Subject: Quadcopter with lidar scanner for our survey crews

Hello,

We scan quarries, embankments and building sites for contractors. Walking a site with a hand-held scanner takes a day, and the steep faces get missed. We want a quadcopter that carries a SLAM lidar scanner and brings home a point cloud in site coordinates. It must cover the ground as well as faces beside and above the aircraft in one pass. Please design aircraft and scanner as one system. We expect to take 200 complete systems a year.

It must carry 2.7 kg of payload, scanner included, and scan for 35 minutes on a charge. Take-off mass must stay under 10 kg. For gusts along rock faces we want lift of at least 1.5 times the take-off weight. Our charging cabinets are set up for 12-cell packs at 44.76 V nominal, and we plan on an average draw of 900 W in flight.

One person works from a van. The aircraft has to go into a compartment 700 x 500 x 400 mm; scanner and landing gear may travel separately. Packing, unpacking, changing batteries and taking off the scanner must all be done by hand, without tools and with gloves on.

Crews work from -20 to 45 °C and in light rain. They take off from gravel and mown grass, so nothing except the landing gear may come within 20 mm of the ground.

We can pay about 18,000 euros for a complete system. How and where things are made is up to you.

Regards,
Head of field equipment

# The design

## What 35 minutes and 900 W allow

The brief permits 10 kg, but the power doesn't. Four 533 mm propellers sweep 0.89 m². Ideal hover power is T·√(T/2ρA): 657 W at 10 kg and 533 W at 8.7 kg. I assume 65% from battery to air, and add 52 W for scanner and electronics. That gives about 1,060 W at 10 kg and 870 W at 8.7 kg, so 8.7 kg is the mass budget.

Cells of 223 Wh/kg would hold 526 Wh in their 2.36 kg: 35 min at 900 W, but down to empty packs. The packs therefore use cells of about 280 Wh/kg. At the same mass, 2 × 7.35 Ah × 44.76 V = 658 Wh, which leaves a fifth for landing. Full thrust draws about 2,160 W, or 24 A from each pack; the cells are ordered for 30 A, which has to be tested in the cold.

The load cases follow:

- Hover: 8.7 × 9.81 / 4 = 21 N per rotor.
- Full thrust: 40 N per rotor, 160 N in all.
- Payload: 27 N on the scanner's mount.
- Hard landing: 165 N on each leg, nearly four times the weight in all. The scanner's own parts are meant to stand 5 g, for which the sums are still to be done.

## Rotors that fit the air and the van

| Option | Result | Verdict |
|---|---|---|
| 381 mm propellers | 746 W ideal, about 1,200 W drawn | over 900 W |
| 533 mm propellers | about 870 W; about 60 mm between front and rear tips | chosen for the 8.7 kg budget |
| 711 mm propellers | less power, but arms near 400 mm and about 600 mm long when folded | misses the compartment with its propellers on: the folded width, 610 mm even with 533 mm propellers, takes its 700 mm side and leaves 500 mm for the length |

At 40 N a rotor needs 342 W ideally and about 456 W at 75%, or 0.91 N m at 4,800 rpm. The direct-drive outrunner gives 0.7 N m rated and 1.4 N m peak, so full thrust is for short bursts. Hover takes about 0.5 N m. At 130 rpm/V and 44.76 V it would run free at 5,800 rpm, which leaves speed in hand without a gearbox at nominal voltage; whether any is left on nearly empty packs has to be worked out, as at 3 V a cell it would run free at only 4,700 rpm.

The motors hang under the arm tips, so the tops are free for antennas. A land in each motor base lies between two 686 bearings. The bearing toward the propeller passes the thrust to it, and the other, on a wave spring, keeps the hanging rotor from dropping out.

## Arms that fold past each other

Plug-off arms would pack smallest. But each arm carries supply, signals and an antenna coax, so each would need a sealed connector that gloved hands plug in rain. Folding arms keep their wires whole.

Four arms folding in one plane would collide. The rear hinges therefore lean 18°, which lifts the rear tips by about 290 × sin 18° = 90 mm. They fold first, and the front arms follow beneath.

A sleeve locks each arm. It turns 60° behind a pin, and a 5° ramp draws its 3° cone tight on three pads with 0.04 mm of squeeze. The sleeve is PBT-GF30, because nylon swells with moisture and would change that fit. A sprung ball holds it, and a magnet with a Hall sensor reports an open lock.

The arm is a 25 x 23 mm carbon tube. At the hinge end's mouth, 40 N × 261 mm on 435 mm³ gives 24 MPa.

## A shallow hull closed from below

The hull is one moulding with pockets for the arm roots. Open below, it would twist. A 1.5 mm plate of 7075 closes it, held by eighteen screws to the four roots and both leg mounts. An extruded divider stands on the hull, guides both batteries in its grooves and carries the rear of the deck. One sprung toggle keeps both packs in.

## One lidar that sees all round

A fixed 32-channel lidar leaves blind zones above and below its fan of beams. A second one adds 0.8 kg and pushes the draw to about 1,000 W. So a single lidar turns endlessly on a neck.

A neck pointing straight down would need 118 mm under a housing whose underside is only 90 mm up. The neck therefore points forward, 30° below level.

A frameless motor drives it directly, with 0.18 N m rated. The head's unbalance should take about 0.08 N m, an estimate still to be tested. The bearings, a 6804 and a 6803, stand 33.5 mm apart; the lidar loads the front one with about 0.8 × 9.81 × cos 30° × 104 / 33.5 = 21 N. A slip ring passes supply and data.

The scanner hangs on four wire rope isolators, under a dovetail that enters one way round and is wedged by a thumb screw.

## Legs that come off by hand

Each 22 mm carbon strut plugs into a socket on the hull. A quarter turn of a collar draws it home. At the socket's mouth, 165 N × 103 mm on 464 mm³ gives 37 MPa.

## Making 200 systems

| Pieces | Material | Process | What it asks of the shape |
|---|---|---|---|
| Hull, deck, motor mounts, blades | PA6-GF30 | injection moulding | draft, even walls, slides for side windows |
| Covers; battery cases | PC-ABS; PC-ABS V0 | injection moulding | screw wells along the draw |
| Lock sleeve | PBT-GF30 | moulded, then bored | stock left on the cone |
| Arm roots, hinge ends | 7075-T6 | milled from round bar, the hinge ends turned first | round outsides |
| Keel, hub plates | 7075-T6 | laser cut | flat |
| Divider, dovetail pair | 6063-T6 | sawn extrusion | one section throughout |
| Leg sockets, collars, tees | PA12 | powder printing | 0.2 to 0.3 mm play on the tubes |
| Scanner housing | A356 | investment casting, milled seats | 2 mm walls |
| Motor base and bell, neck housing | 6061-T6 | turning | seats cut in few chuckings |
| Motor shaft | stainless 420 | turned, hardened, ground | collar between two ground lengths |

The price decides two of these. A solid block for the scanner housing would weigh 3.9 kg, nearly all of it cut to chips, so the housing is cast. The leg fittings number only 400 a year of each kind, so they are printed and need no moulds.

Lidar, motor sets, bearings, carbon tubes, cameras, computers and isolators are bought.

## Wires through four moving arms

In hover the packs give 900 / 44.76 = 20 A. They join through ideal diodes, and each arm has a 20 A fuse. Its wires run in a braided sleeve through an 11 mm bore beside the hinge pin, lined with nylon, then through the tube to a speed controller in the motor mount. An aluminium bridge leads the controller's heat into the motor's base. Two outside leads with hand-operated plugs serve the scanner.

## Assembly and service

Motors and folding joints are built first. The divider, boards, leg sockets, deck and arms go onto the hull, and the harnesses are drawn through the arms. Motor mounts clamp on, each clocked by a peg. Propellers, keel and covers follow, then the scanner, the legs and the batteries. Four clamp screws open a motor mount; the belly cover comes off with its own four screws and the payload mount's four.

## Check against the brief

| Target | Verdict |
|---|---|
| 2.7 kg payload | To be tested: the mount is laid out for 27 N, but a hard landing puts about 2.7 × 330 / 8.7 = 102 N on it, and isolators, dovetail and screws must be worked out for that; scanner and kit take about 2.2 kg |
| Under 10 kg | Open until parachute and larger propellers are weighed: 8.7 kg budget. A tally of the pieces comes nearer 9.2 kg, or 9.7 kg with the full payload, so every aircraft is weighed |
| 35 min scanning | Missed in use: with a fifth of the 658 Wh kept for landing, 526 Wh gives 35 min at 900 W, but 33 min at the tally's 945 W and 31 min at the full payload's 1,020 W. It takes the larger propellers in the next row to bring the draw down to 900 W |
| 900 W average | Missed if the tally holds: 870 W calculated at 8.7 kg, 945 W at 9.2 kg, 1,020 W at 9.7 kg; to be tested. The propellers must grow to 635 mm, which by the same sum draw 900 W at 10 kg, with nothing in hand, so the assumed 65% must be measured first; motors, arms and folded size have to be worked out to suit |
| 44.76 V, 12 cells | Met as drawn, with twelve cells of 3.73 V in series; the cells bought must also keep the cabinets' charge limit, and the buyer must say which plug the cabinets have, as the packs take a blade plug |
| Lift 1.5 times weight | To be tested: 1.7 calculated at 9.7 kg |
| 700 x 500 x 400 mm | Met as drawn: about 610 x 430 x 350 mm, blades folded, legs and scanner off. The larger propellers need arms about 30 and 55 mm longer, which makes it about 515 mm long: too much while the blades take the 700 mm side. They must come off by hand and travel beside it; about 515 x 470 x 350 mm without them is an estimate still to be checked |
| By hand, with gloves | No tools needed; glove use to be tested |
| Ground and faces in one pass, in site coordinates | Turning lidar and satellite receiver fitted; what hull and propellers hide above it has to be worked out, coverage and accuracy to be tested |
| 20 mm off the ground | 27 mm at the lidar's lowest turn, as drawn; sag of the isolators and squeeze of the skids' foam may take only 7 mm of it, to be worked out at rest and tested in a hard landing. If they take more, the struts must be longer |
| -20 to 45 °C, light rain | To be tested, once the cold packs' charge and the motors' heat at 45 °C are worked out |
| 18,000 euros | Not costed, which needs prices for all pieces before release; the casting, the printed leg fittings and the bought lidar serve it |

These weak spots stay open. A quadcopter can't hold itself level after losing a motor. It would fall on whoever is below, so it must carry a parachute with its own trigger; the height this needs to open has to be tested, and its mass and that of the larger propellers must fit into the 0.3 kg left under 10 kg or be saved elsewhere. The model that follows still lacks parachute and larger propellers that come off by hand, with the longer arms and the motors to suit them, and no aircraft goes to a crew without them. Nose and belly covers have no gaskets, so the belly drains, and the boards must be varnished, which isn't in the model yet; if water still reaches them in the rain test, the covers need gaskets. Rain reaches the lidar's plug, which must be potted by hand. The sleeve's 0.04 mm squeeze depends on careful boring, so every bore must be gauged, and what heat and creep leave of the squeeze worked out.

design.py (build123d, millimetres) builds the pieces and their assembly, and ends with product, the parts list, where each made piece names the folder of its shop programs. Its other words: bodies: what moves as one, the first standing still; joins: how the copies of a body hold; joints: a tree, each at 0 in the pose drawn; stops: copies that meet at the end of a range; followers: pushed along until they touch; springs: their two ends; order: each copy with the way it comes from, and how far; show: about six seconds of the product at work; yearly: how many are made in a year; spec: the ratings, loads, sizes and flows of such a product; drives: what moves each axis; tools: tool points with their payload; balances: it walks, flies, swims or balances; harnesses: wires and cables with their ends, holds and runs, cut to length. Part 1 of 5:

FILE: design.py
"""Folding survey quadcopter with a SLAM lidar scanner and its RTK mounting kit."""

from collections import namedtuple
from functools import cache
from math import cos, radians, sin, tan

from build123d import *


RIGHT, BACK, UP = Vector(1, 0, 0), Vector(0, 1, 0), Vector(0, 0, 1)
LEFT, FRONT, DOWN = -RIGHT, -BACK, -UP
SIDES = (1, -1)
CUT = Mode.SUBTRACT
FAR = 700
PITCH = {2: 0.4, 2.5: 0.45, 3: 0.5, 4: 0.7, 8: 1.25, 10: 0.75, 12: 0.75}  # M10 and M12 are fine panel threads

# A machined hole. kind: drill, blind, ream, ream blind, tap (blind) or tap through; sink: diameter of its countersink.
Drilling = namedtuple("Drilling", "at way d depth kind sink", defaults=("drill", 0))


def polar(r, angle):
    return r * cos(radians(angle)), r * sin(radians(angle))


def both(points):
    """Each point and its mirror image in x."""
    return [(side * p[0], *p[1:]) for p in points for side in SIDES]


def mirrored(half):
    """A closed outline from its right half."""
    return [*half, *[(-x, y) for x, y in reversed(half) if x]]


def facing(at, way, across=None):
    return Plane(at, x_dir=across, z_dir=way).location


def spot(frame, *at):
    return (frame * Pos(*at)).position


def heading(frame, *way):
    return spot(frame, *way) - frame.position


# ---- Mouldings and their screws
WALL, DRAFT, LOW_DRAFT, PANE_PLAY = 2, 1, 0.6, 0.3
BOSS_D, PILOT_D = 6.4, 2.4  # for 2.9 thread-forming screws
SMALL_BOSS_D, SMALL_PILOT_D = 4.8, 1.8  # for 2.2 thread-forming screws
INSERT_BOSS_D, INSERT_D, INSERT_L = 8, 4, 6  # M3 heat-set insert
M3_CLEAR, M3_SINK, M4_CLEAR, M4_SINK, SMALL_CLEAR = 3.4, 6.8, 4.5, 9, 2.6
PIN_GRIP = 0.02  # the dowels' holes are reamed under size
PLUNGER_D, PLUNGER_L, BALL_R, BALL_Z, BALL_TRAVEL = 5, 7, 2, -0.87, [-1, 0.2]  # sprung ball of the arm and leg locks

# ---- Body: all its shells share one datum, the floor under the middle of the legs
BELLY_Z, HULL_Z, ARM_Z, FLOOR_Z, DECK_Z, LID_Z, TOP_Z = 256, 269, 280, 295, 393, 412, 418
KEEL_T, LID_GASKET_T, LID_GAP, MESH_T = 1.52, 1, 0.7, 0.3
KEEL_Z = HULL_Z - KEEL_T
KEEL_WINDOWS = [mirrored([(53, -10), (53, -76), (34, -96)]), mirrored([(53, 10), (53, 80), (30, 97)])]
HULL_SEAM_Y, SEAM_W, SEAM_DEPTH = 32, 0.8, 0.4
HALF_W, FRAME_WALL, BULKHEAD_Y, TAIL_Y = 64, 2.2, -45, 121
NOSE_LEAN = tan(radians(3.3))
SIDE_FACET = ((HALF_W, 0, FLOOR_Z), (1, 0, tan(radians(LOW_DRAFT))))
NOSE_SEAM = Plane((0, -96, FLOOR_Z), z_dir=(0, 1, NOSE_LEAN))
BAY_FLOOR = Plane(NOSE_SEAM.origin, z_dir=(0, tan(radians(LOW_DRAFT)), -1))
HULL_PLAN = mirrored([(28, -127), (40, -115), (HALF_W, -97), (HALF_W, 100), (36, 117), (22, 117), (20, 137)])
TAIL_SLOPE = Plane((0, TAIL_Y, FLOOR_Z), z_dir=(0, 0.7, 1))
TOWER_FACETS = [SIDE_FACET, ((0, BULKHEAD_Y, FLOOR_Z), (0, 1, 0.011)), ((52, BULKHEAD_Y, FLOOR_Z), (30, 12, 0.7))]
NOSE_FACETS = [((0, -132, FLOOR_Z), (0, -1, -NOSE_LEAN)), ((30, -132, FLOOR_Z), (1.06, -1, -NOSE_LEAN))]
BELLY_FACETS = [((0, 0, BELLY_Z), (0, 0, -1)), ((54, 0, BELLY_Z), (1, 0, -1)), ((0, -121, BELLY_Z), (0, -1, -0.9)),
                ((28, -121, BELLY_Z), (1.06, -1, -0.8)), ((0, 100, BELLY_Z), (0, 1, -1)), ((54, 90, BELLY_Z), (0.6, 1, -1))]
# Across the hull beside the legs, and between the front and the rear roots: half length, y, depth
CROSS_RIBS = [(HALF_W - 1, -29, 17), (HALF_W - 1, 29, 17), (39, -114, 23.8), (24, 115.8, 23.8)]
WIRE_WINDOW = ((-28, 28), (-106, -62))
WIRE_NOTCH = ((-34, 34), (-120, -82))
BELLY_SCREWS, BELLY_SEAT_Z = both([(46, -66), (46, 70)]), 282
BELLY_VENTS = [(0, y) for y in range(-100, -75, 6)]  # they drain the nose bay
PAYLOAD_SCREWS, PAYLOAD_Z = both([(48, -20), (48, 20)]), 253
DECK_SCREWS = both([(44, -56), (44, -90)])
DIVIDER_SCREW_Y = (-35, 35, 100)
NOSE_EARS, NOSE_EAR_Y = both([(60, 379)]), -107
APRON_SCREWS, APRON_SEAT_Y = both([(15.5, 282)]), -130.5
NOSE_STUDS = both([(40, 330)])
NOSE_PANEL = [(62, 377), (41, 362), (41, 340), (47, 337), (50, 330), (47, 323), (41, 320), (41, 299), (62, 299)]
EYE_Z, EYE_X, EYE_Y, EYE_D = 391, 50, -128, 14
PILOT_CAMERA_X, RANGER_X, RANGER_PITCH, NOSE_FACE_Y = -10, 18.5, 12, -137.5
DECK_PLAN = mirrored([(HALF_W, -110), (HALF_W, 96), (52, TAIL_Y)])
LID_PLAN = mirrored([(30, -139), (HALF_W, -103), (HALF_W, 96), (52, TAIL_Y)])
LID_SCREWS, LID_SEAT_Z = both([(52, -96), (52, -36), (52, 18), (50, 92)]), 412.5
SIDE_EYE_Z, SIDE_EYE_Y, SIDE_BASELINE, BASELINE = 403, -5, 120, 82
RANGER_WINDOW, DECK_WINDOW_PLAY = (25, 11), 0.3
TOP_EYE_Y, TOP_EYE_Z, BEACON_Y, BEACON_D = 53, 411, 15, 13
BELLY_EYE_Y, BELLY_LAMP_Y = 86, 70  # behind the scanner, where they see the ground
BAR_T, BAR_SCREWS, BAR_EAR_INSET, BAR_EAR_REACH, EAR_T = 4, both([(26, 0)]), 20, 9.5, 1.5  # fixings of the vision units
FRONT_UNIT_SCREWS, FRONT_UNIT_Y = both([(14, 374)]), -128
PORT_AT, PORT_SIZE = (-40, -17), (9, 15)
PORT_SCREWS = [(PORT_AT[0] + side * 8, PORT_AT[1]) for side in SIDES]
PORT_FLAP = [(36, -36), (45, -36), (48, -29), (48, 10), (45, 17), (36, 17), (32, 10), (32, -29)]
KEY_PANEL = mirrored([(0, 80), (30, 80), (40, 87), (40, 99), (35, 105)])[1:]
RIB_PITCH, VENT_W, EXHAUST_Y, INTAKE_Y = 5.6, 2.4, -78, -16.5
BRACKET_SCREWS, BRACKET_FOOT_Z = both([(42, -116), (42, -51)]), 424

# ---- Electronics in the body
BOARD_T = 1.6
PACK_Z = (FLOOR_Z + DECK_Z) / 2
POWER_Y, POWER_SIZE, POWER_HOLES = -55.5, (94, 80), both([(42, -35), (42, 35)])
POWER_BOARD = facing((0, POWER_Y, PACK_Z), FRONT, RIGHT)
PACK_PLUG_X, PACK_PLUG_SIZE, PACK_BLADE_Z, PACK_VOLTS = 34, (10, 30), 8, 44.76
ARM_SOCKET_X, ARM_SOCKET_ROWS, XT30_PITCH, PACK_PIN_D, DATA_PIN_D = (22, -22, -7.5, 7.5), (-15, -25), 5, 3, 1
# Two power blades and two shorter data blades: x, z, thickness, height, length
PACK_BLADES = [*[(0, side * PACK_BLADE_Z, 1, 6, 8) for side in SIDES], *[(side * 2.5, 0, 0.6, 3, 6) for side in SIDES]]
PACK_SOCKET_DEPTH, CONTACT_FLOAT = 2.15, 0.7
POWER_SOCKETS = {"flight": (0, -35), "computer": (0, 35), "accessory": (-24, 35), "lamp": (18, -35)}
FLIGHT_Z, FLIGHT_SIZE, FLIGHT_HOLES, DAMPER_T, DAMPER_D = 282, (44, 44), both([(17.5, -17.5), (17.5, 17.5)]), 1.7, 5
FLIGHT_BOARD = facing((0, 0, FLIGHT_Z), DOWN, RIGHT)
COMPUTER_BOX = ((-28, 28), (-72, -12), (396, 403))
COMPUTER_SCREWS, COMPUTER_SEAT_Z = both([(32, -66), (32, -34)]), 401
COMPUTER_REAR_PORTS = {"left": -23, "rear": -14, "beacon": -5, "fan": 5, "top": 14, "right": 23}
COMPUTER_FRONT_PORTS = {"front": -11, "link": 0, "belly": 11}
SINK_Y, SINK_W, SINK_H, SINK_FINS, SINK_FIN_T, FAN_W = (-63, -39), 40, 10, 14, 0.9, 40
FAN_Y = SINK_Y[1] + 0.5 + FAN_W / 2
FAN_SCREWS, DUCT_SEAL_T = both([(16.5, FAN_Y - 16.5)]), 4

# ---- Batteries, about the middle of the divider
PACK_X, PACK_Y, PACK_H, PACK_WALL = (6.5, 73), (-43, TAIL_Y), 89.4, 1.8
PACK_MOUTH_X, PACK_RAIL_H = PACK_X[0] + WALL, 94.2
PACK_GROOVES, PACK_GROOVE_PITCH = 10, 6.4
FINGER_HOLLOW = [(31, 0), (47, 3.5)]  # y, depth
CELL_Y, CELL_TAB_X, CELL_TAB_Z, CELL_PAD_T = (-27, 115), (15, 56), 35, 2
CELLS, CELL_PITCH, CELL_HALF_H, SENSE_X, HEATER_X = 12, 4.4, 39, 30, 50
STACK_END_X = PACK_MOUTH_X + CELLS * CELL_PITCH  # the stack may swell by a tenth before it meets the case
SWELL_PAD, SWELL_PAD_Y, EDGE_PAD, EDGE_PAD_X = (46, 62, 10), (2, 75), (26, 130, 4), 26
RAIL_NOSE, RAIL_LUG = (10, 1.9, 0.6), (3, 4.6, 5)  # length, drop, thinning; length, height, width
MANAGER_BOX = ((12, 60), (CELL_Y[0] - CELL_PAD_T - 3, CELL_Y[0] - CELL_PAD_T), (-18, 18))
TOGGLE_HALF = [(4, -5.7), (17, -4), (17, 4), (4, 5.7)]
TOGGLE_T, TOGGLE_LIFT, TOGGLE_TURN, TOGGLE_PLAY = 4.2, 2, 90, 0.3
TOGGLE_PIN_R, TOGGLE_PIN_D, TOGGLE_PIN_L, TOGGLE_PIN_H = 5.3, 2, 8, 3
TOGGLE_PINS = [polar(TOGGLE_PIN_R, TOGGLE_TURN / 2 + turn) for turn in (0, 180)]
TOGGLE_SPRING = {"wire": 0.9, "outer": 8.4, "active_coils": 3, "free_length": 12, "fitted_length": 8.5}  # 16 N
TOGGLE_HEAD_Z = TOGGLE_T + TOGGLE_SPRING["fitted_length"]
TOGGLE_POST = [(2.65, -TOGGLE_PLAY), (2.95, 0), (2.95, TOGGLE_HEAD_Z), (5.4, TOGGLE_HEAD_Z), (5.4, TOGGLE_HEAD_Z + 1.2)]
DIVIDER_Y = (BULKHEAD_Y + 0.3, TAIL_Y - TOGGLE_PLAY)
DIVIDER_QUARTER = [(5.7, 0), (5.7, 5.7), (0.9, 6.2), (0.9, 38), (3, 40), (3, 47.5), (4.6, 47.5), (4.6, 45.1), (6.2, 45.1), (6.2, 47.4),
                   (8.8, 47.4), (8.8, 45.1), (10.5, 45.1), (10.5, 49)]
DIVIDER_SECTION = mirrored([*[(x, -z) for x, z in reversed(DIVIDER_QUARTER[1:])], *DIVIDER_QUARTER[1:]])
DIVIDER_HOLES = [*[Drilling((0, y, side * (DECK_Z - PACK_Z)), DOWN * side, 3, 6.8, "tap") for y in DIVIDER_SCREW_Y for side in SIDES],
                 Drilling((0, DIVIDER_Y[1], 0), FRONT, 3, 8, "tap"),
                 *[Drilling((x, DIVIDER_Y[1], -y), FRONT, TOGGLE_PIN_D - PIN_GRIP, TOGGLE_PIN_L - TOGGLE_PIN_H - TOGGLE_PLAY, "ream blind") for x, y in TOGGLE_PINS]]
GROOVE_MOUTHS, GROOVE_FLARE_D = both([(7.5, DIVIDER_Y[1], side * 45.9) for side in SIDES]), 5.2
PACKS = [Pos(0, 0, PACK_Z), Pos(0, 0, PACK_Z) * Rot(0, 180, 0)]
TOGGLE = facing((0, TAIL_Y, PACK_Z), BACK, RIGHT)

# ---- Arms: x runs outward along the arm, and it folds toward +y
FRONT_MOTOR, FRONT_SWEEP, FRONT_REACH = (362, -293), -31, 325
REAR_MOTOR, REAR_SWEEP, REAR_REACH = (314, 293), 35, 293
MOTOR_CANT, REAR_LEAN, FOLD = 3, 18, 110
Arm = namedtuple("Arm", "name side reach level root hinge tip motor rotor spin")
MOTOR_DROP = 26


def arm_layout(name, side, motor, sweep, reach, lean, prop_angle):
    level = facing((side * motor[0], motor[1], ARM_Z), UP, (side * cos(radians(sweep)), sin(radians(sweep)), 0))
    hand = side if sweep < 0 else -side
    root = level * Pos(-reach, 0, 0) * Rot(0 if hand > 0 else 180, 0, 0)
    tip = level * Rot(-hand * MOTOR_CANT, 0, 0)
    below = tip * Pos(0, 0, -MOTOR_DROP) * Rot(180, 0, 0)
    return Arm(name, side, reach, level * Pos(-reach, 0, 0), root, root * Rot(hand * lean, 0, 0), tip, below, below * Rot(0, 0, prop_angle), -hand)


ARMS = [arm_layout("front right", 1, FRONT_MOTOR, FRONT_SWEEP, FRONT_REACH, 0, 92),
        arm_layout("front left", -1, FRONT_MOTOR, FRONT_SWEEP, FRONT_REACH, 0, 89.5),
        arm_layout("rear left", -1, REAR_MOTOR, REAR_SWEEP, REAR_REACH, REAR_LEAN, 90),
        arm_layout("rear right", 1, REAR_MOTOR, REAR_SWEEP, REAR_REACH, REAR_LEAN, 111)]
SHANK_X, SHANK_W, SHANK_H, WIRE_BORE = (-40, -14), 24, 22, 11
ROOT_SCREWS = [(-20, -8.5), (-20, 8.5), (-35, 8.5)]
HEAD_H, CLEVIS_X, KNUCKLE_H, KNUCKLE_R, PIN_Y, PIN_D, BUSH_D, BUSH_L = 26, -10, 15, 4.5, 11, 4, 5.5, 6
LINER_SIZE = (9, WIRE_BORE - 0.2, CLEVIS_X - SHANK_X[0] + 0.5)  # bore, outside, length
SPIGOT_R, SHOULDER_R, SHOULDER_X, TONGUE_Y, TONGUE_X = 17.4, 18.6, 15.4, -8, 31
HINGE_SPRING_H, HINGE_SPRING_X, CLEVIS_PLAY = 0.85, 5, 0.05
HINGE_SPRING_Z = KNUCKLE_H / 2 + CLEVIS_PLAY - HINGE_SPRING_H
SLEEVE_X, SLEEVE_R, SLEEVE_BORE, SLEEVE_TRAVEL, SLEEVE_TURN = (16, 57), 20.4, 35, 16, 60
LOCK_PIN_X, LOCK_PIN_D, LOCK_PIN_L, LOCK_PIN_R, RING_X, RING_GROOVE_R = 50, 3, 8, 19, 43, 16.25
# A ramp behind the lock pin drives the sleeve's cone onto tongue and spigot
LOCK_RAMP, LOCK_TAPER, LOCK_SQUEEZE = 5, tan(radians(3)), 0.04
CONE_R = SLEEVE_BORE / 2 + (TONGUE_X - SHOULDER_X) * LOCK_TAPER
TONGUE_CONE = [(SLEEVE_BORE / 2, TONGUE_X), (CONE_R, SHOULDER_X)]
SPIGOT_CONE = [(SPIGOT_R, TONGUE_X + 0.3), *TONGUE_CONE]
SLEEVE_INSIDE = [(SLEEVE_BORE / 2 + (TONGUE_X - SLEEVE_X[0]) * LOCK_TAPER - LOCK_SQUEEZE, SLEEVE_X[0]),
                 (SLEEVE_BORE / 2, TONGUE_X - LOCK_SQUEEZE / LOCK_TAPER), (SLEEVE_BORE / 2, SLEEVE_X[1])]
# The cone bears on three pads, one of them on the tongue; the wall between them springs
SLEEVE_PADS, SLEEVE_PAD_W, SLEEVE_RELIEF, SLEEVE_STOCK, SLEEVE_WAIST_X = (60, 180, 300), 4, 0.4, 0.6, TONGUE_X + 1
SLEEVE_HOLLOW = [(CONE_R + SLEEVE_RELIEF, SHOULDER_X), (SLEEVE_BORE / 2 + SLEEVE_RELIEF, TONGUE_X), (SLEEVE_BORE / 2 - SLEEVE_STOCK, SLEEVE_WAIST_X)]
SLEEVE_PLUNGER = Rot(-SLEEVE_TURN, 0, 0) * Pos(34.5, 0, 17.2)  # its ball drops into the pin's groove when the sleeve is locked
MAGNET_R, MAGNET_D, MAGNET_L, SWITCH_D, SWITCH_L = 21, 3, 4, 4, 7.5
LOCK_SWITCH = Pos(8.5, 2.5, HEAD_H / 2)  # the magnet turns away from it as the sleeve is undone
TUBE_D, TUBE_WALL, TUBE_X, HINGE_END_X = 25, 1, 38, 64
PEG_X, PEG_D = -31, 5  # from the tube's outer end; the saddle's peg sets the motor's cant
GROMMET_X, GROMMET_L, GROMMET_BORE = -22, 6, 4.6  # from the tube's outer end
HINGE_END_OUTSIDE = [(14, HINGE_END_X), (SPIGOT_R, HINGE_END_X - 5), *SPIGOT_CONE, (CONE_R, -KNUCKLE_R)]
HINGE_END_INSIDE = [(TUBE_D / 2 + 0.45, HINGE_END_X), (TUBE_D / 2 + 0.05, HINGE_END_X - 0.4), (TUBE_D / 2 + 0.05, TUBE_X),
                    (10, TUBE_X), (WIRE_BORE / 2, TUBE_X - 4.5), (WIRE_BORE / 2, -KNUCKLE_R)]
HINGE_END_HOLES = [Drilling((0, PIN_Y, KNUCKLE_H / 2), DOWN, BUSH_D - PIN_GRIP, KNUCKLE_H + 1, "ream"),
                   Drilling((LOCK_PIN_X, 0, SPIGOT_R), DOWN, LOCK_PIN_D - PIN_GRIP, 7, "ream")]
PLUNGER_HOLE = Drilling(spot(SLEEVE_PLUNGER, 0, 0, 0.25), heading(SLEEVE_PLUNGER, 0, 0, -1), PLUNGER_D - PIN_GRIP, 13, "ream")
WITNESS_HOLE = Drilling((LOCK_PIN_X, 0, SLEEVE_R + 0.2), DOWN, LOCK_PIN_D + 0.2, 3)  # the lock pin is pressed in through it
FRAME_ROOT_HOLES = [Drilling(spot(arm.root, x, y, 0) + UP * (FLOOR_Z - ARM_Z), DOWN, M3_CLEAR, 5, sink=M3_SINK) for arm in ARMS for x, y in ROOT_SCREWS]

# ---- Motor mounts, about the point where arm and motor axes cross
POD_X, POD_HALF_W, POD_CORNER, POD_TOP, CLAMP_X, CLAMP_R, CLAMP_GAP = 29.5, 14.5, 4, 26, -37, 15.3, 0.2
POD_SEAM = [(-FAR, 0), (9, 0), (20, -19), (FAR, -19)]
CLAMP_SCREWS, CLAMP_SEAT_Z = [(x, side * 17) for x in (-23, -6) for side in SIDES], 4
MOTOR_SCREWS = [polar(12.5, 45 + 90 * k) for k in range(4)]  # four M3 on a 25 circle
ESC_X, ESC_SIZE, ESC_SLOT = 15.6, (22, 47.6), 1.8
ESC_BOARD = facing((ESC_X, 0, 0), LEFT, FRONT)
BRIDGE_T, BRIDGE_FACE_X, BRIDGE_HALF_W, BRIDGE_H, BRIDGE_FOOT_HALF_W, BRIDGE_SHIFT = 6.35, 12, 11.9, 17, 5.5, 1
BRIDGE_X = (BRIDGE_FACE_X - BRIDGE_T, BRIDGE_FACE_X)
BRIDGE_SECTION = mirrored([(BRIDGE_FOOT_HALF_W, -WALL), (BRIDGE_FOOT_HALF_W, 0), (BRIDGE_HALF_W, 0), (BRIDGE_HALF_W, BRIDGE_H)])
BRIDGE_PAD_SIZE = (21, 14.5)
BRIDGE_SCREWS = [(x, y) for x, y in MOTOR_SCREWS if x > 0]
BRIDGE_HOLES = [Drilling((x, y, 0), UP, 3.2, BRIDGE_H + 0.5) for x, y in BRIDGE_SCREWS]
PHASE_X, COAX_X, COAX_WINDOW = 23, 19, (17, 12)
ESC_SUPPLY_PADS, ESC_PHASE_PADS, ESC_PAD_D = [(-2.7, -2.4), (2.7, -2.4)], [(x, -20.2) for x in (-5.4, 0, 5.4)], 1.7
LENS_SIZE = (15, 36)
LENS = Pos(POD_X, 0, 0) * Rot(0, -DRAFT, 0) * facing((-WALL, 0, 2), RIGHT, BACK)
RADOME_ROWS = [(0, 16.3, 25.4, 28), (14, 18, 21, 25), (63, 19, 15.5, 20)]  # height, middle, length, width
SPIGOT_SIZE = (20.6, 23.2)
DISH_X, DISH_R, DISH_T = 19, 27, 2
DISH_LUGS = [polar(27, angle) for angle in (60, 180, 300)]
RTK_CAP_OUTSIDE = [(DISH_R, 0), (DISH_R - 0.2, 5), (24.8, 7), (20.5, 40), (19, 41.5), (0, 41.5)]
RTK_CAP_INSIDE = [(0, 39.8), (18.6, 39.8), (23, 6), (24.4, 3.5), (24.5, 0)]

# ---- Motors: z runs from the mounting face toward the propeller
MOTOR_R, BASE_T, STATOR_Z, STATOR_R, STATOR_H, HUB_R, HUB_Z = 33, 3, 7, 30, 9, 10, 19
STATOR_TOOTH_W = 2.8
MOTOR_BEARING = (6, 13, 5)  # 686
SEAT_GRIP, JOURNAL_GRIP = 0.012, 0.008  # N7 seats for the outer rings, m5 journals for the inner ones
MOTOR_BEARING_Z = (BASE_T, HUB_Z - MOTOR_BEARING[2])
MOTOR_SPRING_H, SEAT_PLAY, JOURNAL_PLAY = 1, 0.01, 0.004  # the first outer ring floats on a wave spring; the inner rings are clamped
# A land between the bearings takes the thrust on one side, and the hanging rotor on the other
LAND_R, LAND_Z = 5.25, (MOTOR_BEARING_Z[0] + MOTOR_BEARING[2] + MOTOR_SPRING_H, MOTOR_BEARING_Z[1])
BASE_OUTSIDE = [(HUB_R - 0.52, HUB_Z), (HUB_R - 0.02, HUB_Z - 0.5), (HUB_R - 0.02, STATOR_Z), (16, STATOR_Z), (16, BASE_T), (MOTOR_R, BASE_T), (MOTOR_R, 0.6), (MOTOR_R - 0.6, 0)]
BASE_FIXED_SEAT = [(6.8, HUB_Z), (6.5 - SEAT_GRIP / 2, HUB_Z - 0.3), (6.5 - SEAT_GRIP / 2, LAND_Z[1]), (LAND_R, LAND_Z[1]), (LAND_R, LAND_Z[0])]
BASE_FLOATING_SEAT = [(6.8, 0), (6.5 + SEAT_PLAY / 2, 0.3), (6.5 + SEAT_PLAY / 2, LAND_Z[0]), (LAND_R, LAND_Z[0])]
BASE_WINDOW, BELL_WINDOW, SPOKES = (18, 31, 4), (11, 30, 8), 6  # inner radius, outer radius, spoke
BASE_HOLES = [Drilling((x, y, 0), UP, 3, STATOR_Z, "tap through") for x, y in MOTOR_SCREWS]
BELL_FLOOR_Z, POST_SEAT_Z, BELL_Z, BELL_VENT_Z, SHAFT_END_Z, RING_BORE_R = 20.5, 25, 26, 21.5, 28, 31.8
BELL_FRONT = [(6.5, SHAFT_END_Z), (7, SHAFT_END_Z - 0.5), (7, BELL_Z), (MOTOR_R - 0.6, BELL_Z), (MOTOR_R, BELL_Z - 0.6), (MOTOR_R, HUB_Z)]
BELL_SPIGOT = [(RING_BORE_R - 0.33, 17), (RING_BORE_R - 0.03, 17.3), (RING_BORE_R - 0.03, HUB_Z), (MOTOR_R, HUB_Z)]
BELL_INSIDE = [(30.5, 17), (30.5, BELL_FLOOR_Z), (3.4, BELL_FLOOR_Z), (3, BELL_FLOOR_Z + 0.4), (3, SHAFT_END_Z)]
SHAFT_START_Z = BASE_T + 0.2  # short of the ring's face, so that the screw clamps the rings
SHAFT_JOURNAL = [(2.7, SHAFT_START_Z), (3 - JOURNAL_PLAY / 2, SHAFT_START_Z + 0.3), (3 - JOURNAL_PLAY / 2, HUB_Z), (3.9, HUB_Z), (3.9, BELL_FLOOR_Z)]
SHAFT_SEAT = [(2.7, SHAFT_END_Z), (3.015, SHAFT_END_Z - 0.6), (3.015, BELL_FLOOR_Z), (3.9, BELL_FLOOR_Z)]  # 0.03 tight in the bell
SHAFT_HOLE = Drilling((0, 0, SHAFT_START_Z), UP, 4, 7.5, "tap")
SHAFT_SPACER_SIZE = (6.1, 7.8, MOTOR_BEARING_Z[1] - MOTOR_BEARING_Z[0] - MOTOR_BEARING[2])  # bore, outside, length
MOTOR_SPRING_SIZE = (10.5, 12.9, MOTOR_SPRING_H)

# ---- Propellers, 533 x 254
PIVOT_R, POST_H, EYE_T, WAVE_T, HUB_PLATE_T = 23, 5, 6.2, 0.5, 1.52
POST_L = POST_H + EYE_T + WAVE_T
# A post's foot sits in the bell and its spigot in the hub plate, which ties the two blades' pulls together
POST_FOOT_R, POST_SEAT_D, POST_SPIGOT_D, POST_TOP, POST_BORE = 5.4, 10.85, 4.5, POST_L + HUB_PLATE_T - 0.1, 3.1
POST_OUTSIDE = [(2.05, POST_TOP), (POST_SPIGOT_D / 2 - 0.01, POST_TOP - 0.2), (POST_SPIGOT_D / 2 - 0.01, POST_L), (2.95, POST_L), (2.95, POST_H), (POST_FOOT_R, POST_H), (POST_FOOT_R, 0)]
HUB_PLATE_HOLES = [Drilling((side * PIVOT_R, 0, HUB_PLATE_T), DOWN, POST_SPIGOT_D, HUB_PLATE_T + 1, "ream") for side in SIDES]
BELL_HOLES = [Drilling((side * PIVOT_R, 0, POST_SEAT_Z), DOWN, 3, POST_SEAT_Z - BELL_FLOOR_Z, "tap through") for side in SIDES]
# radius, leading edge (y, z), trailing edge (y, z), thickness, thickness at the edges
BLADE_ROWS = [(27, (7.6, 0), (-7.6, 0), 5.7, 5.3), (40, (8.5, 1), (-13, -4), 5.6, 3.2), (52, (12.5, 2.5), (-27, -12), 4.8, 1.4),
              (71, (14.5, 3), (-36, -17), 3.9, 0.9), (90, (14, 3), (-34.5, -15.5), 3.3, 0.9), (109, (13, 2.7), (-30, -12.5), 3, 0.9),
              (128, (12.2, 2.3), (-26, -10), 2.7, 0.9), (147, (11.4, 1.9), (-22.5, -8), 2.5, 0.9), (166, (10.6, 1.4), (-19.8, -6.5), 2.3, 0.9),
              (185, (9.8, 0.9), (-17.4, -5.3), 2.1, 0.9), (204, (9, 0.4), (-15.2, -4.5), 1.9, 0.9), (223, (8.2, 0), (-13, -3.9), 1.7, 0.9),
              (242, (7.4, -0.5), (-11, -3.5), 1.6, 0.9), (266.5, (-5, -1.5), (-12, -2.5), 1.1, 0.9)]
BLADE_SEATS = [[arm.rotor * Rot(0, 0, turn) * Pos(PIVOT_R, 0, POST_SEAT_Z) for turn in (0, 180)] for arm in ARMS]

# ---- Legs: z runs up the strut from the middle of the skid
SKID_X, FOAM_D, FOAM_L, LEG_SPLAY, STRUT_D, SKID_D, SKID_L, TEE_L = 193, 40, 99, 26, 22, 18, 316, 40
STRUT_Z, COLLAR_Z, SOCKET_Z, SOCKET_D, SOCKET_NECK_D = (11, 267), (227, 253.7), (235, 254, 298), 32, 28
LEG_KEY_Z, LEG_KEY_D, LEG_KEY_L, STRUT_PLAY = 263, 4, 30, 0.2  # the strut's notch straddles a cross pin
LEG_RING_Z, LEG_RING_SIZE = 229.8, (STRUT_D + STRUT_PLAY, 25, 5)  # the collar draws the strut home by it
LEG_LUG_Z, LEG_LUG_D, LEG_LUG_R, COLLAR_TURN, COLLAR_RAMP = 246, 4, 15.4, 90, 2.2
COLLAR_PLUNGER = facing((-14.3, 0, 239), RIGHT, BACK)
SOFT_BORE = SKID_D - 0.6  # foams and caps are stretched onto the skid
LEG = Pos(SKID_X, 0, FOAM_D / 2) * Rot(0, -LEG_SPLAY, 0)
HALF_TURNS = [Rot(0, 0, 0), Rot(0, 0, 180)]
LEGS = [turn * LEG for turn in HALF_TURNS]
LEG_PAD = facing(*SIDE_FACET, BACK) * Pos(0, -14.5, 0)
LEG_SCREWS, LEG_FLANGE_T, LEG_SEAT_T, NUT_PLATE_T, NUT_PLATE_H = both([(22, -7), (22, 7)]), 9, 5.5, 6.35, 22.9
LEG_WASHER = (3.2, 7, 0.5)  # bore, outside, thickness
NUT_PLATE = LEG_PAD * Pos(0, 0, -FRAME_WALL - NUT_PLATE_T)
NUT_PLATE_FEET = [Drilling((x, -NUT_PLATE_H / 2, NUT_PLATE_T / 2), BACK, 3, 6, "tap through") for x in (-11, 0, 11)]
KEEL_ROOT_SCREWS = [tuple(hole.at)[:2] for hole in FRAME_ROOT_HOLES]
KEEL_LEG_SCREWS = [tuple(spot(turn * NUT_PLATE, *hole.at))[:2] for turn in HALF_TURNS for hole in NUT_PLATE_FEET]
PRINT_PLAY = 0.3
FRAME_HOLES = [*FRAME_ROOT_HOLES,
               *[Drilling(spot(turn * LEG_PAD, x, y, 0), heading(turn * LEG_PAD, 0, 0, -1), M3_CLEAR, 3) for turn in HALF_TURNS for x, y in LEG_SCREWS],
               *[Drilling((x, HULL_PLAN[0][1] - 0.2, z), BACK, SMALL_PILOT_D, 6.8, "blind") for x, z in APRON_SCREWS],
               *[Drilling((x, -101, z), BACK, SMALL_PILOT_D, 9) for x, z in NOSE_EARS],
               *[Drilling((x, y, DECK_Z), DOWN, SMALL_PILOT_D, 8) for x, y in DECK_SCREWS]]
END_CAP_OUTSIDE = [(10.5, -19), (12.5, -15), (11.5, -9), (12.5, -7), (12.5, -5.5), (11.3, -4.5), (12.5, -3.5), (12.5, -1.5), (11.3, -0.5), (12.5, 0.5), (12.5, 2.5), (8, 4.3), (0, 5)]

# ---- Mounting kit
UPPER_T, LOWER_T, LOWER_Z = 2.28, 3.04, 223
ISOLATOR_H, ISOLATOR_SCREW_X = PAYLOAD_Z - UPPER_T - LOWER_Z - LOWER_T, 8
ISOLATORS = [Pos(sx * 37, sy * 44, LOWER_Z + LOWER_T) * Rot(0, 0, -45 * sx * sy) for sx in SIDES for sy in SIDES]
ISOLATOR_SCREWS = [tuple(spot(at, side * ISOLATOR_SCREW_X, 0, 0))[:2] for at in ISOLATORS for side in SIDES]
SCANNER_TOP, SHOE_Y, CLAMP_Y, SHOE_FLANGE_T, SHOE_H = 210, (-34, 24), (-34, 30), 1.8, 9
# 38 mm Arca-type dovetail; the clamp's rib runs in the shoe's groove, so that it enters one way round only
SHOE_HALF = [(38, 0), (38, SHOE_FLANGE_T), (16, SHOE_FLANGE_T), (16, 2.5), (19, 5.5), (19, SHOE_H)]
SHOE_SECTION = [*SHOE_HALF, (12, SHOE_H), (12, 3), (-7, 3), (-7, SHOE_H), *[(-x, z) for x, z in reversed(SHOE_HALF)]]
CLAMP_SECTION = [(-28, 2.4), (-17, 2.4), (-17, 2.9), (-19.9, 5.8), (-19.9, SHOE_H), (8.5, SHOE_H), (8.5, 6.5), (11, 6.5), (11, SHOE_H),
                 (19.3, SHOE_H), (19.3, 5.8), (16.4, 2.9), (16.4, 2.4), (28, 2.4), *both([(28, LOWER_Z - SCANNER_TOP)])]
SHOE_SCREWS, RELEASE_SCREWS, THUMB_Y, THUMB_Z = both([(31.5, -26), (31.5, 16)]), both([(23.5, -22), (23.5, 22)]), -12, 5.9
# The thumb screw's cone finds the pit, and wedges the shoe against the far jaw and the roof
THUMB_PIT = Drilling((-SHOE_HALF[-1][0], THUMB_Y, THUMB_Z), RIGHT, 2, 3, "blind", 5.4)
STOP_PIN_D, STOP_PIN_L = 3, 8
STOP_PIN = Drilling((-13, SHOE_Y[1] + STOP_PIN_D / 2, LOWER_Z - SCANNER_TOP), DOWN, STOP_PIN_D - PIN_GRIP, 5, "ream")
SHOE_HOLES = [Drilling((x, y, SHOE_FLANGE_T), DOWN, M3_CLEAR, SHOE_FLANGE_T + 1) for x, y in SHOE_SCREWS]
RELEASE_HOLES = [*[Drilling((x, y, LOWER_Z - SCANNER_TOP), DOWN, 3, 6.5, "tap") for x, y in RELEASE_SCREWS],
                 Drilling((-28, THUMB_Y, THUMB_Z), RIGHT, 4, 10, "tap through"), STOP_PIN]
GNSS_Y, GNSS_Z, BRACKET_T, BRACKET_R, BRACKET_W, BRACKET_SPLAY = -84, 473, 1.9, 2, 46, 15
BRACKET_TOP_X, BRACKET_EAR_X, EAR_Y, EAR_Z, EAR_W = 19, 51, (-83, -65), 437, 15
GNSS = Pos(0, GNSS_Y, GNSS_Z)
GNSS_SCREWS, GNSS_PLUG_X, RECEIVER_H = [polar(20, angle) for angle in (60, 120, 240, 300)], -10, 12
RECEIVER_OUTSIDE = [(19.5, 35), (20, 34.5), (20, 32.5), (23, 30), (23, 0)]
RECEIVER_INSIDE = [(17.5, 0), (17, 0.5), (17, 29), (0, 29)]
RECEIVER_HOLES = [*[Drilling((x, y, 0), UP, 2.5, 7.5, "tap") for x, y in GNSS_SCREWS], Drilling((0, 0, 35), DOWN, 8, 6, "tap through")]
BRACKET_LEG = GNSS * Pos(BRACKET_TOP_X, 0, -BRACKET_T - BRACKET_R) * Rot(0, 90 - BRACKET_SPLAY, 0) * Pos(0, 0, BRACKET_T + BRACKET_R)
CONVERTER_SCREWS = [(18, 19), (26, 19)]

# ---- Scanner
SCANNER_HALF_W, SCANNER_BACK_Y, SCANNER_FACE_Y, SCANNER_BOTTOM, SCANNER_WALL, BACK_PLATE_T = 54, 42.6, -50, 90, 2, 7
GASKET_W, GASKET_T, GASKET_GAP = 3.5, 0.5, 0.4  # its width; free and squeezed
NECK_DIP, NECK_AT, LIDAR_REACH, LIDAR_H, CRADLE_Y = 30, (0, -53, 123.5), 71, 76, -34
NECK_WAY = (0, -cos(radians(NECK_DIP)), -sin(radians(NECK_DIP)))
NECK = facing(NECK_AT, NECK_WAY, RIGHT)
SCANNER_SECTION = mirrored([(28, SCANNER_BOTTOM), (SCANNER_HALF_W, 120), (SCANNER_HALF_W, SCANNER_TOP)])
SCANNER_FACETS = [((0, 0, SCANNER_TOP), (0, 0, 1)), ((0, 0, SCANNER_BOTTOM), (0, 0, -1)), ((SCANNER_HALF_W, 0, 0), (1, 0, 0)),
                  ((28, 0, SCANNER_BOTTOM), (30, 0, -26)), (NECK_AT, NECK_WAY), ((SCANNER_HALF_W, -52, 144), (0.7, *NECK_WAY[1:])),
                  ((SCANNER_HALF_W, -52, 144), (0.82, -1, 0.54)), ((0, SCANNER_FACE_Y, 182), (0, -1, 0.68))]
SCANNER_BLOCK_HALF_W, FLUTE_PITCH, FLUTE_W = 42, 8, 1.2
FLUTED_PANEL = [(38, 124), (38, 205), (-13, 205), (-46, 144), (-35, 124)]
FISHEYES = [facing((side * 41, 19, 105), (side * 30, 0, -26), BACK) for side in SIDES]
DATA_SOCKET, POWER_SOCKET = facing((-28.5, SCANNER_FACE_Y, 192), FRONT, RIGHT), facing((SCANNER_HALF_W, 0, 140), RIGHT, BACK)
USB_SOCKET, SCAN_KEY = facing((28, SCANNER_FACE_Y, 194.5), FRONT, RIGHT), facing((-SCANNER_HALF_W, 18, 178), LEFT, BACK)
USB_THREAD, KEY_THREAD, LEAD_HOLE_D, RECESS = 10, 12, 4, 0.5
WIFI_PANEL, WIFI_SIZE = facing((0, SCANNER_FACE_Y + RECESS, 193.5), FRONT, RIGHT), (28, 15)
STATUS_LAMP, STATUS_SIZE = facing(*SCANNER_FACETS[-1], RIGHT) * Pos(0, -6.3, -RECESS), (28, 5)
MAST_SCREWS, TOP_RIB_W, TOP_RIB_H = [(0, -42), *both([(SHOE_SCREWS[0][0], -42)])], 8, 7
BACK_SCREWS, BACK_RIB_W = both([(29, 205), (49, 151), (27, 96)]), 7
BACK_RIB_WAYS = both([(0, 1), (1, 0), (0.1, -1)])  # from each screw to its wall
NECK_SCREWS, NECK_WALL, NECK_LEAD_IN = [polar(25.5, 45 + 90 * k) for k in range(4)], 6, 0.7
NECK_FACE_HOLES = [Drilling(spot(NECK, x, y, 0), -Vector(NECK_WAY), 2.5, NECK_WALL, "tap through") for x, y in NECK_SCREWS]
BACK_FACE_HOLES = [Drilling((x, SCANNER_BACK_Y, z), FRONT, 3, 7, "tap") for x, z in BACK_SCREWS]
SCANNER_TOP_HOLES = [*[Drilling((x, y, SCANNER_TOP), DOWN, 3, 9, "tap through") for x, y in SHOE_SCREWS],
                     *[Drilling((x, y, SCANNER_TOP - 0.5), DOWN, 3, 8.5, "tap through", M3_SINK) for x, y in MAST_SCREWS]]
SCANNER_HOLES = [*[Drilling(at.position, heading(at, 0, 0, -1), d, 3, "tap through") for at, d in ((USB_SOCKET, USB_THREAD), (SCAN_KEY, KEY_THREAD))],
                 *[Drilling(at.position, heading(at, 0, 0, -1), LEAD_HOLE_D, 4) for at in (WIFI_PANEL, STATUS_LAMP)],
                 *[Drilling(at.position, heading(at, 0, 0, -1), 14, 4) for at in FISHEYES],
                 *[Drilling(at.position, heading(at, 0, 0, -1), 9.1, 4) for at in (DATA_SOCKET, POWER_SOCKET)]]
SCANNER_BOARD_Z, SCANNER_BOARD_SIZE, SCANNER_BOARD_HOLES, BACK_POCKET = 158, (80, 76), both([(35, -33), (35, 33)]), 4.5
SCANNER_SOCKETS = {"power": (34, -13), "data": (-20, 32), "right camera": (20, -30), "left camera": (-20, -30),
                   "motor": (14, -11), "encoder": (-17, -11), "slip ring": (0, -26), "key": (-34, 8), "lamp": (-34, -4), "port": (27, -20), "aerial": (-13.5, 24)}
SCANNER_BOARD = facing((0, SCANNER_BACK_Y + GASKET_GAP, SCANNER_BOARD_Z), FRONT, RIGHT)
BACK_PLATE_HOLES = [*[Drilling((x, z - SCANNER_BOARD_Z, -BACK_PLATE_T), UP, M3_CLEAR, BACK_PLATE_T + 1, sink=M3_SINK) for x, z in BACK_SCREWS],
                    *[Drilling((x, y, 0), DOWN, 2.5, 4.3, "tap") for x, y in SCANNER_BOARD_HOLES]]
GRIP_SEATS, GRIP_SEAT_DEPTH = [(11, -17, 10), (-10, -10.5, 5), (-10, -23.5, 5)], 1.2

# ---- Scanner neck: z runs outward from the sloping face
NECK_BEARING, NECK_BEARING_Z = (20, 32, 7), -3  # 6804, ahead of the motor
TAIL_BEARING, TAIL_BEARING_Z, NECK_SPRING_H = (17, 26, 5), -35.5, 1  # 6803, behind it; a wave spring preloads the pair, and the outer ring is bonded under that load
NECK_R, NECK_END_Z, NECK_FLANGE_T, NECK_MOTOR_Z, NECK_CAP_T = 22, -46, 3, (-29, -9), 1.9
NECK_BARREL = [(NECK_R - 0.53, NECK_END_Z), (NECK_R - 0.03, NECK_END_Z + 0.5), (NECK_R - 0.03, 0), (28.5, 0), (28.5, NECK_FLANGE_T)]
NECK_WAIST = [(NECK_R, -39), (20, -35), (20, -9), (NECK_R, -7)]  # between the cap's screws and the pilot
NECK_NOSE = [(17.5, 10), (18, 9.5), (18, NECK_FLANGE_T), (28.5, NECK_FLANGE_T)]
NECK_INSIDE = [(18.3, NECK_END_Z), (18, NECK_END_Z + 0.3), (18, NECK_MOTOR_Z[1]), (16.4, NECK_MOTOR_Z[1]),
               (16 - SEAT_GRIP / 2, NECK_MOTOR_Z[1] + 0.4), (16 - SEAT_GRIP / 2, 4), (14, 4), (14, 10)]
NECK_RING_R, NECK_RING_Z = 20.75, -NECK_WALL / 2  # its O-ring is squeezed from 1.5 to 1.25
NECK_CAP_SCREWS = [polar(20, angle) for angle in (30, 150, 270)]
NECK_HOLES = [*[Drilling((x, y, NECK_FLANGE_T), DOWN, 2.9, NECK_FLANGE_T + 1) for x, y in NECK_SCREWS],
              *[Drilling((x, y, NECK_END_Z), UP, 2, 5.5, "tap") for x, y in NECK_CAP_SCREWS]]
DRUM_R, DRUM_BORE_R, DRUM_Z, DRUM_FLOOR_Z, DRUM_PILOT_D, DRUM_FOOT_HALF_W = 32, 29.5, (1, 22), 16, 16, 24
NECK_THREAD_Z, NECK_SHAFT_BORE, NECK_ROTOR_BORE = (NECK_MOTOR_Z[1], -4), 13, 18.5
NECK_SHAFT_END_Z, NECK_JOURNAL_R = NECK_END_Z + 3, (NECK_BEARING[0] + JOURNAL_GRIP) / 2
TAIL_JOURNAL_R, TAIL_SHOULDER_Z = (TAIL_BEARING[0] + JOURNAL_GRIP) / 2, TAIL_BEARING_Z + TAIL_BEARING[2]
NECK_SHAFT_OUTSIDE = [(8.18, NECK_SHAFT_END_Z), (8.48, NECK_SHAFT_END_Z + 0.3), (8.48, TAIL_BEARING_Z - 1), (TAIL_JOURNAL_R, TAIL_BEARING_Z), (TAIL_JOURNAL_R, TAIL_SHOULDER_Z),
                      (NECK_ROTOR_BORE / 2 - 0.02, TAIL_SHOULDER_Z), (NECK_ROTOR_BORE / 2 - 0.02, NECK_THREAD_Z[0]), (10, NECK_THREAD_Z[0] + 0.6),
                      (10, NECK_THREAD_Z[1]), (NECK_JOURNAL_R, NECK_THREAD_Z[1] + 1), (NECK_JOURNAL_R, 4), (10.7, 4), (11, 4.8), (11, 11), (18, 11), (18, DRUM_FLOOR_Z)]
NECK_NUT_T, NECK_NUT_R, NECK_PITCH = 5, 14, 1
NECK_NUT_OUTSIDE = [(11.7, 0), (NECK_NUT_R, -1.2), (NECK_NUT_R, -NECK_NUT_T)]
NECK_NUT_HOLES = [Drilling((side * 12, 0, -NECK_NUT_T), UP, 2, 3, "blind") for side in SIDES]  # for a pin spanner
NECK_SPACER_Z = (TAIL_BEARING_Z - NECK_SPRING_H - 1.5, NECK_MOTOR_Z[0])
NECK_SPACER_OUTSIDE = [(17.69, NECK_SPACER_Z[1]), (17.985, NECK_SPACER_Z[1] - 0.3), (17.985, NECK_SPACER_Z[0])]
NECK_SPACER_INSIDE = [(13.3, NECK_SPACER_Z[1]), (13.015, NECK_SPACER_Z[1] - 0.3), (13.015, TAIL_BEARING_Z - NECK_SPRING_H),
                      (10.5, TAIL_BEARING_Z - NECK_SPRING_H), (10.5, NECK_SPACER_Z[0])]
NECK_SPACER_HOLE = Drilling((0, 15.5, NECK_SPACER_Z[0]), UP, 3.2, 11)  # for the motor's leads
NECK_SHAFT_PILOT = [(7.68, 18), (7.98, 17.7), (7.98, DRUM_FLOOR_Z), (18, DRUM_FLOOR_Z)]
NECK_RELIEF = (9.3, 1.5)  # radius and width of the thread's relief
DRUM_SCREWS = [polar(14.5, 45 + 90 * k) for k in range(4)]
NECK_SHAFT_HOLES = [Drilling((x, y, DRUM_FLOOR_Z), DOWN, 3, 5, "tap through") for x, y in DRUM_SCREWS]
CRADLE_SCREWS, CRADLE_T, LIDAR_R, WIRE_GROOVE = both([(17, 7), (17, 16)]), 4.76, 47.5, (12, 4)
DRUM_EDGE_R = 3
DRUM_HOLES = [*[Drilling((x, y, DRUM_Z[1]), DOWN, M3_CLEAR, 7, sink=M3_SINK) for x, y in DRUM_SCREWS],
              *[Drilling((x, CRADLE_Y, z), BACK, 3, 6.5, "tap") for x, z in CRADLE_SCREWS]]
LIDAR = NECK * Pos(0, CRADLE_Y, LIDAR_REACH) * Rot(-90, 0, 0)
LIDAR_SCREWS = [polar(34, angle) for angle in (30, 150, 270)]
CRADLE_HOLES = [*[Drilling((x, LIDAR_REACH - z, -CRADLE_T), UP, M3_CLEAR, CRADLE_T + 1, sink=M3_SINK) for x, z in CRADLE_SCREWS],
                *[Drilling((x, y, -CRADLE_T), UP, M4_CLEAR, CRADLE_T + 1, sink=M4_SINK) for x, y in LIDAR_SCREWS]]


# ======== Features that the pieces share; some work on the part being built


def block(x, y, z, mode=Mode.ADD):
    with Locations((sum(x) / 2, sum(y) / 2, sum(z) / 2)):
        Box(abs(x[1] - x[0]), abs(y[1] - y[0]), abs(z[1] - z[0]), mode=mode)


def peg(at, way, d, length, draft=0):
    """A round solid that starts at a point and narrows by its draft."""
    plane = Plane(at, z_dir=way)
    if draft:
        return Solid.make_cone(d / 2, d / 2 - length * tan(radians(draft)), length, plane)
    return Solid.make_cylinder(d / 2, length, plane)


def boss(at, way, d, length, draft=0, mode=Mode.ADD):
    """A boss at a point, or at each of a list of points."""
    add([peg(p, way, d, length, draft) for p in (at if isinstance(at, list) else [at])], mode=mode)


def bore(at, way, d, depth, draft=0):
    boss(at, way, d, depth, draft, CUT)


def at_z(points, z):
    return [(x, y, z) for x, y in points]


def at_y(points, y):
    return [(x, y, z) for x, z in points]


def drilled_size(hole):
    """Diameter and full depth of the drill that opens a hole."""
    if hole.kind.startswith("tap"):
        return round(hole.d - PITCH[hole.d] + 0.001, 2 if hole.d < 3 else 1), hole.depth + 2 * PITCH[hole.d]
    return round(hole.d - 0.2, 1) if hole.kind.startswith("ream") else hole.d, hole.depth


def drill(holes):
    cutters = []
    for hole in holes:
        r, (pilot, depth) = hole.d / 2, drilled_size(hole)
        mouth = [(hole.sink / 2, 0), (r, hole.sink / 2 - r)] if hole.sink else [(r, 0)]
        tip = (0, depth + 0.3 * pilot)
        floor = {"tap": [(pilot / 2, hole.depth), (pilot / 2, depth), tip], "blind": [tip], "ream blind": [(pilot / 2, depth), tip]}.get(hole.kind, [(0, hole.depth)])
        section = Face(Wire.make_polygon([(x, 0, z) for x, z in [(0, 0), *mouth, (r, hole.depth), *floor]]))
        cutters.append(facing(hole.at, hole.way) * Solid.revolve(section, 360, Axis.Z))
    add(cutters, mode=CUT)


def outline(points, corner=0, plane=Plane.XY, inset=0):
    area = sum(a[0] * b[1] - a[1] * b[0] for a, b in zip(points, [*points[1:], points[0]]))
    with BuildSketch(plane) as sketch:
        Polygon(*(points if area > 0 else points[::-1]), align=None)
        if inset:
            offset(amount=-inset, kind=Kind.INTERSECTION)
        if corner:
            fillet(sketch.vertices(), corner)
    return sketch.sketch


def panel(plane, width, height, corner):
    with BuildSketch(plane) as sketch:
        if corner * 2 < min(width, height):
            RectangleRounded(width, height, corner)
        else:
            SlotOverall(max(width, height), min(width, height), rotation=90 * (height > width))
    return sketch.sketch


def corners(x, y):
    return [(x[0], y[0]), (x[1], y[0]), (x[1], y[1]), (x[0], y[1])]


def level(z, x=0, y=0):
    return Plane((x, y, z), x_dir=RIGHT, z_dir=UP)


def turned(profile, at=Location(), mode=Mode.ADD):
    """Revolves (radius, height) points about the z axis of a place."""
    points = [p for k, p in enumerate(profile) if p != profile[k - 1]]
    revolve(outline(points, plane=Plane(at * Rot(90, 0, 0))), Axis(at.position, heading(at, 0, 0, 1)), mode=mode)


def facetted(facets, inset=0, edge=0, mirror_x=True):
    """The solid behind flat faces (point, outward normal), with its edges rounded."""
    with BuildPart() as solid:
        Box(2 * FAR, 2 * FAR, 2 * FAR)
        for at, out in facets:
            for side in SIDES if out[0] and mirror_x else (1,):
                split(bisect_by=Plane((side * at[0], *at[1:]), z_dir=(side * out[0], *out[1:])).offset(-inset), keep=Keep.BOTTOM)
        if edge:
            fillet([e for e in solid.edges() if max(map(abs, e.center())) < FAR - 1], edge)
    return solid.part


def between(solid, low, high):
    """What lies between two heights."""
    return solid & Solid.make_box(2 * FAR, 2 * FAR, high - low, level(low, -FAR, -FAR))


def ring(inner_d, outer_d, length, start=0):
    with BuildPart() as part:
        with BuildSketch(level(start)):
            Circle(outer_d / 2)
            Circle(inner_d / 2, mode=CUT)
        extrude(amount=length)
    return part.part


ALONG_X = facing((0, 0, 0), RIGHT, FRONT)


# ======== Body


def hull_outline(z, inset=0):
    return outline(HULL_PLAN, plane=level(z), inset=inset)


def hull_skin(inset=0):
    with BuildPart() as skin:
        extrude(hull_outline(FLOOR_Z - inset, inset), HULL_Z - FLOOR_Z, taper=-LOW_DRAFT)
        split(bisect_by=TAIL_SLOPE.offset(-inset), keep=Keep.BOTTOM)
    return skin.part


def root_block_outline(arm, z, grow=0):
    half = SHANK_W / 2 + 2.7 + grow
    return outline(corners((SHANK_X[0] - 4, SHANK_X[1] - 0.6), (-half, half)), plane=Plane(arm.level).offset(z - ARM_Z))


def root_pocket_outline(arm, grow=0):
    half = SHANK_W / 2 + 0.1 + grow
    return outline(corners((SHANK_X[0] - 5, SHANK_X[1] + 1), (-half, half)), plane=Plane(arm.level).offset(SHANK_H / 2 + grow))


def tower_room(inset=FRAME_WALL):
    roof = ((0, -100, DECK_Z), (0, tan(radians(LOW_DRAFT)), 1))
    side = ((HALF_W, -100, FLOOR_Z), (1, tan(radians(LOW_DRAFT)), SIDE_FACET[1][2]))
    floor = (tuple(BAY_FLOOR.offset(FRAME_WALL).origin), tuple(BAY_FLOOR.z_dir))
    return between(facetted([side, *TOWER_FACETS[1:], roof, floor], inset), FLOOR_Z, FAR)
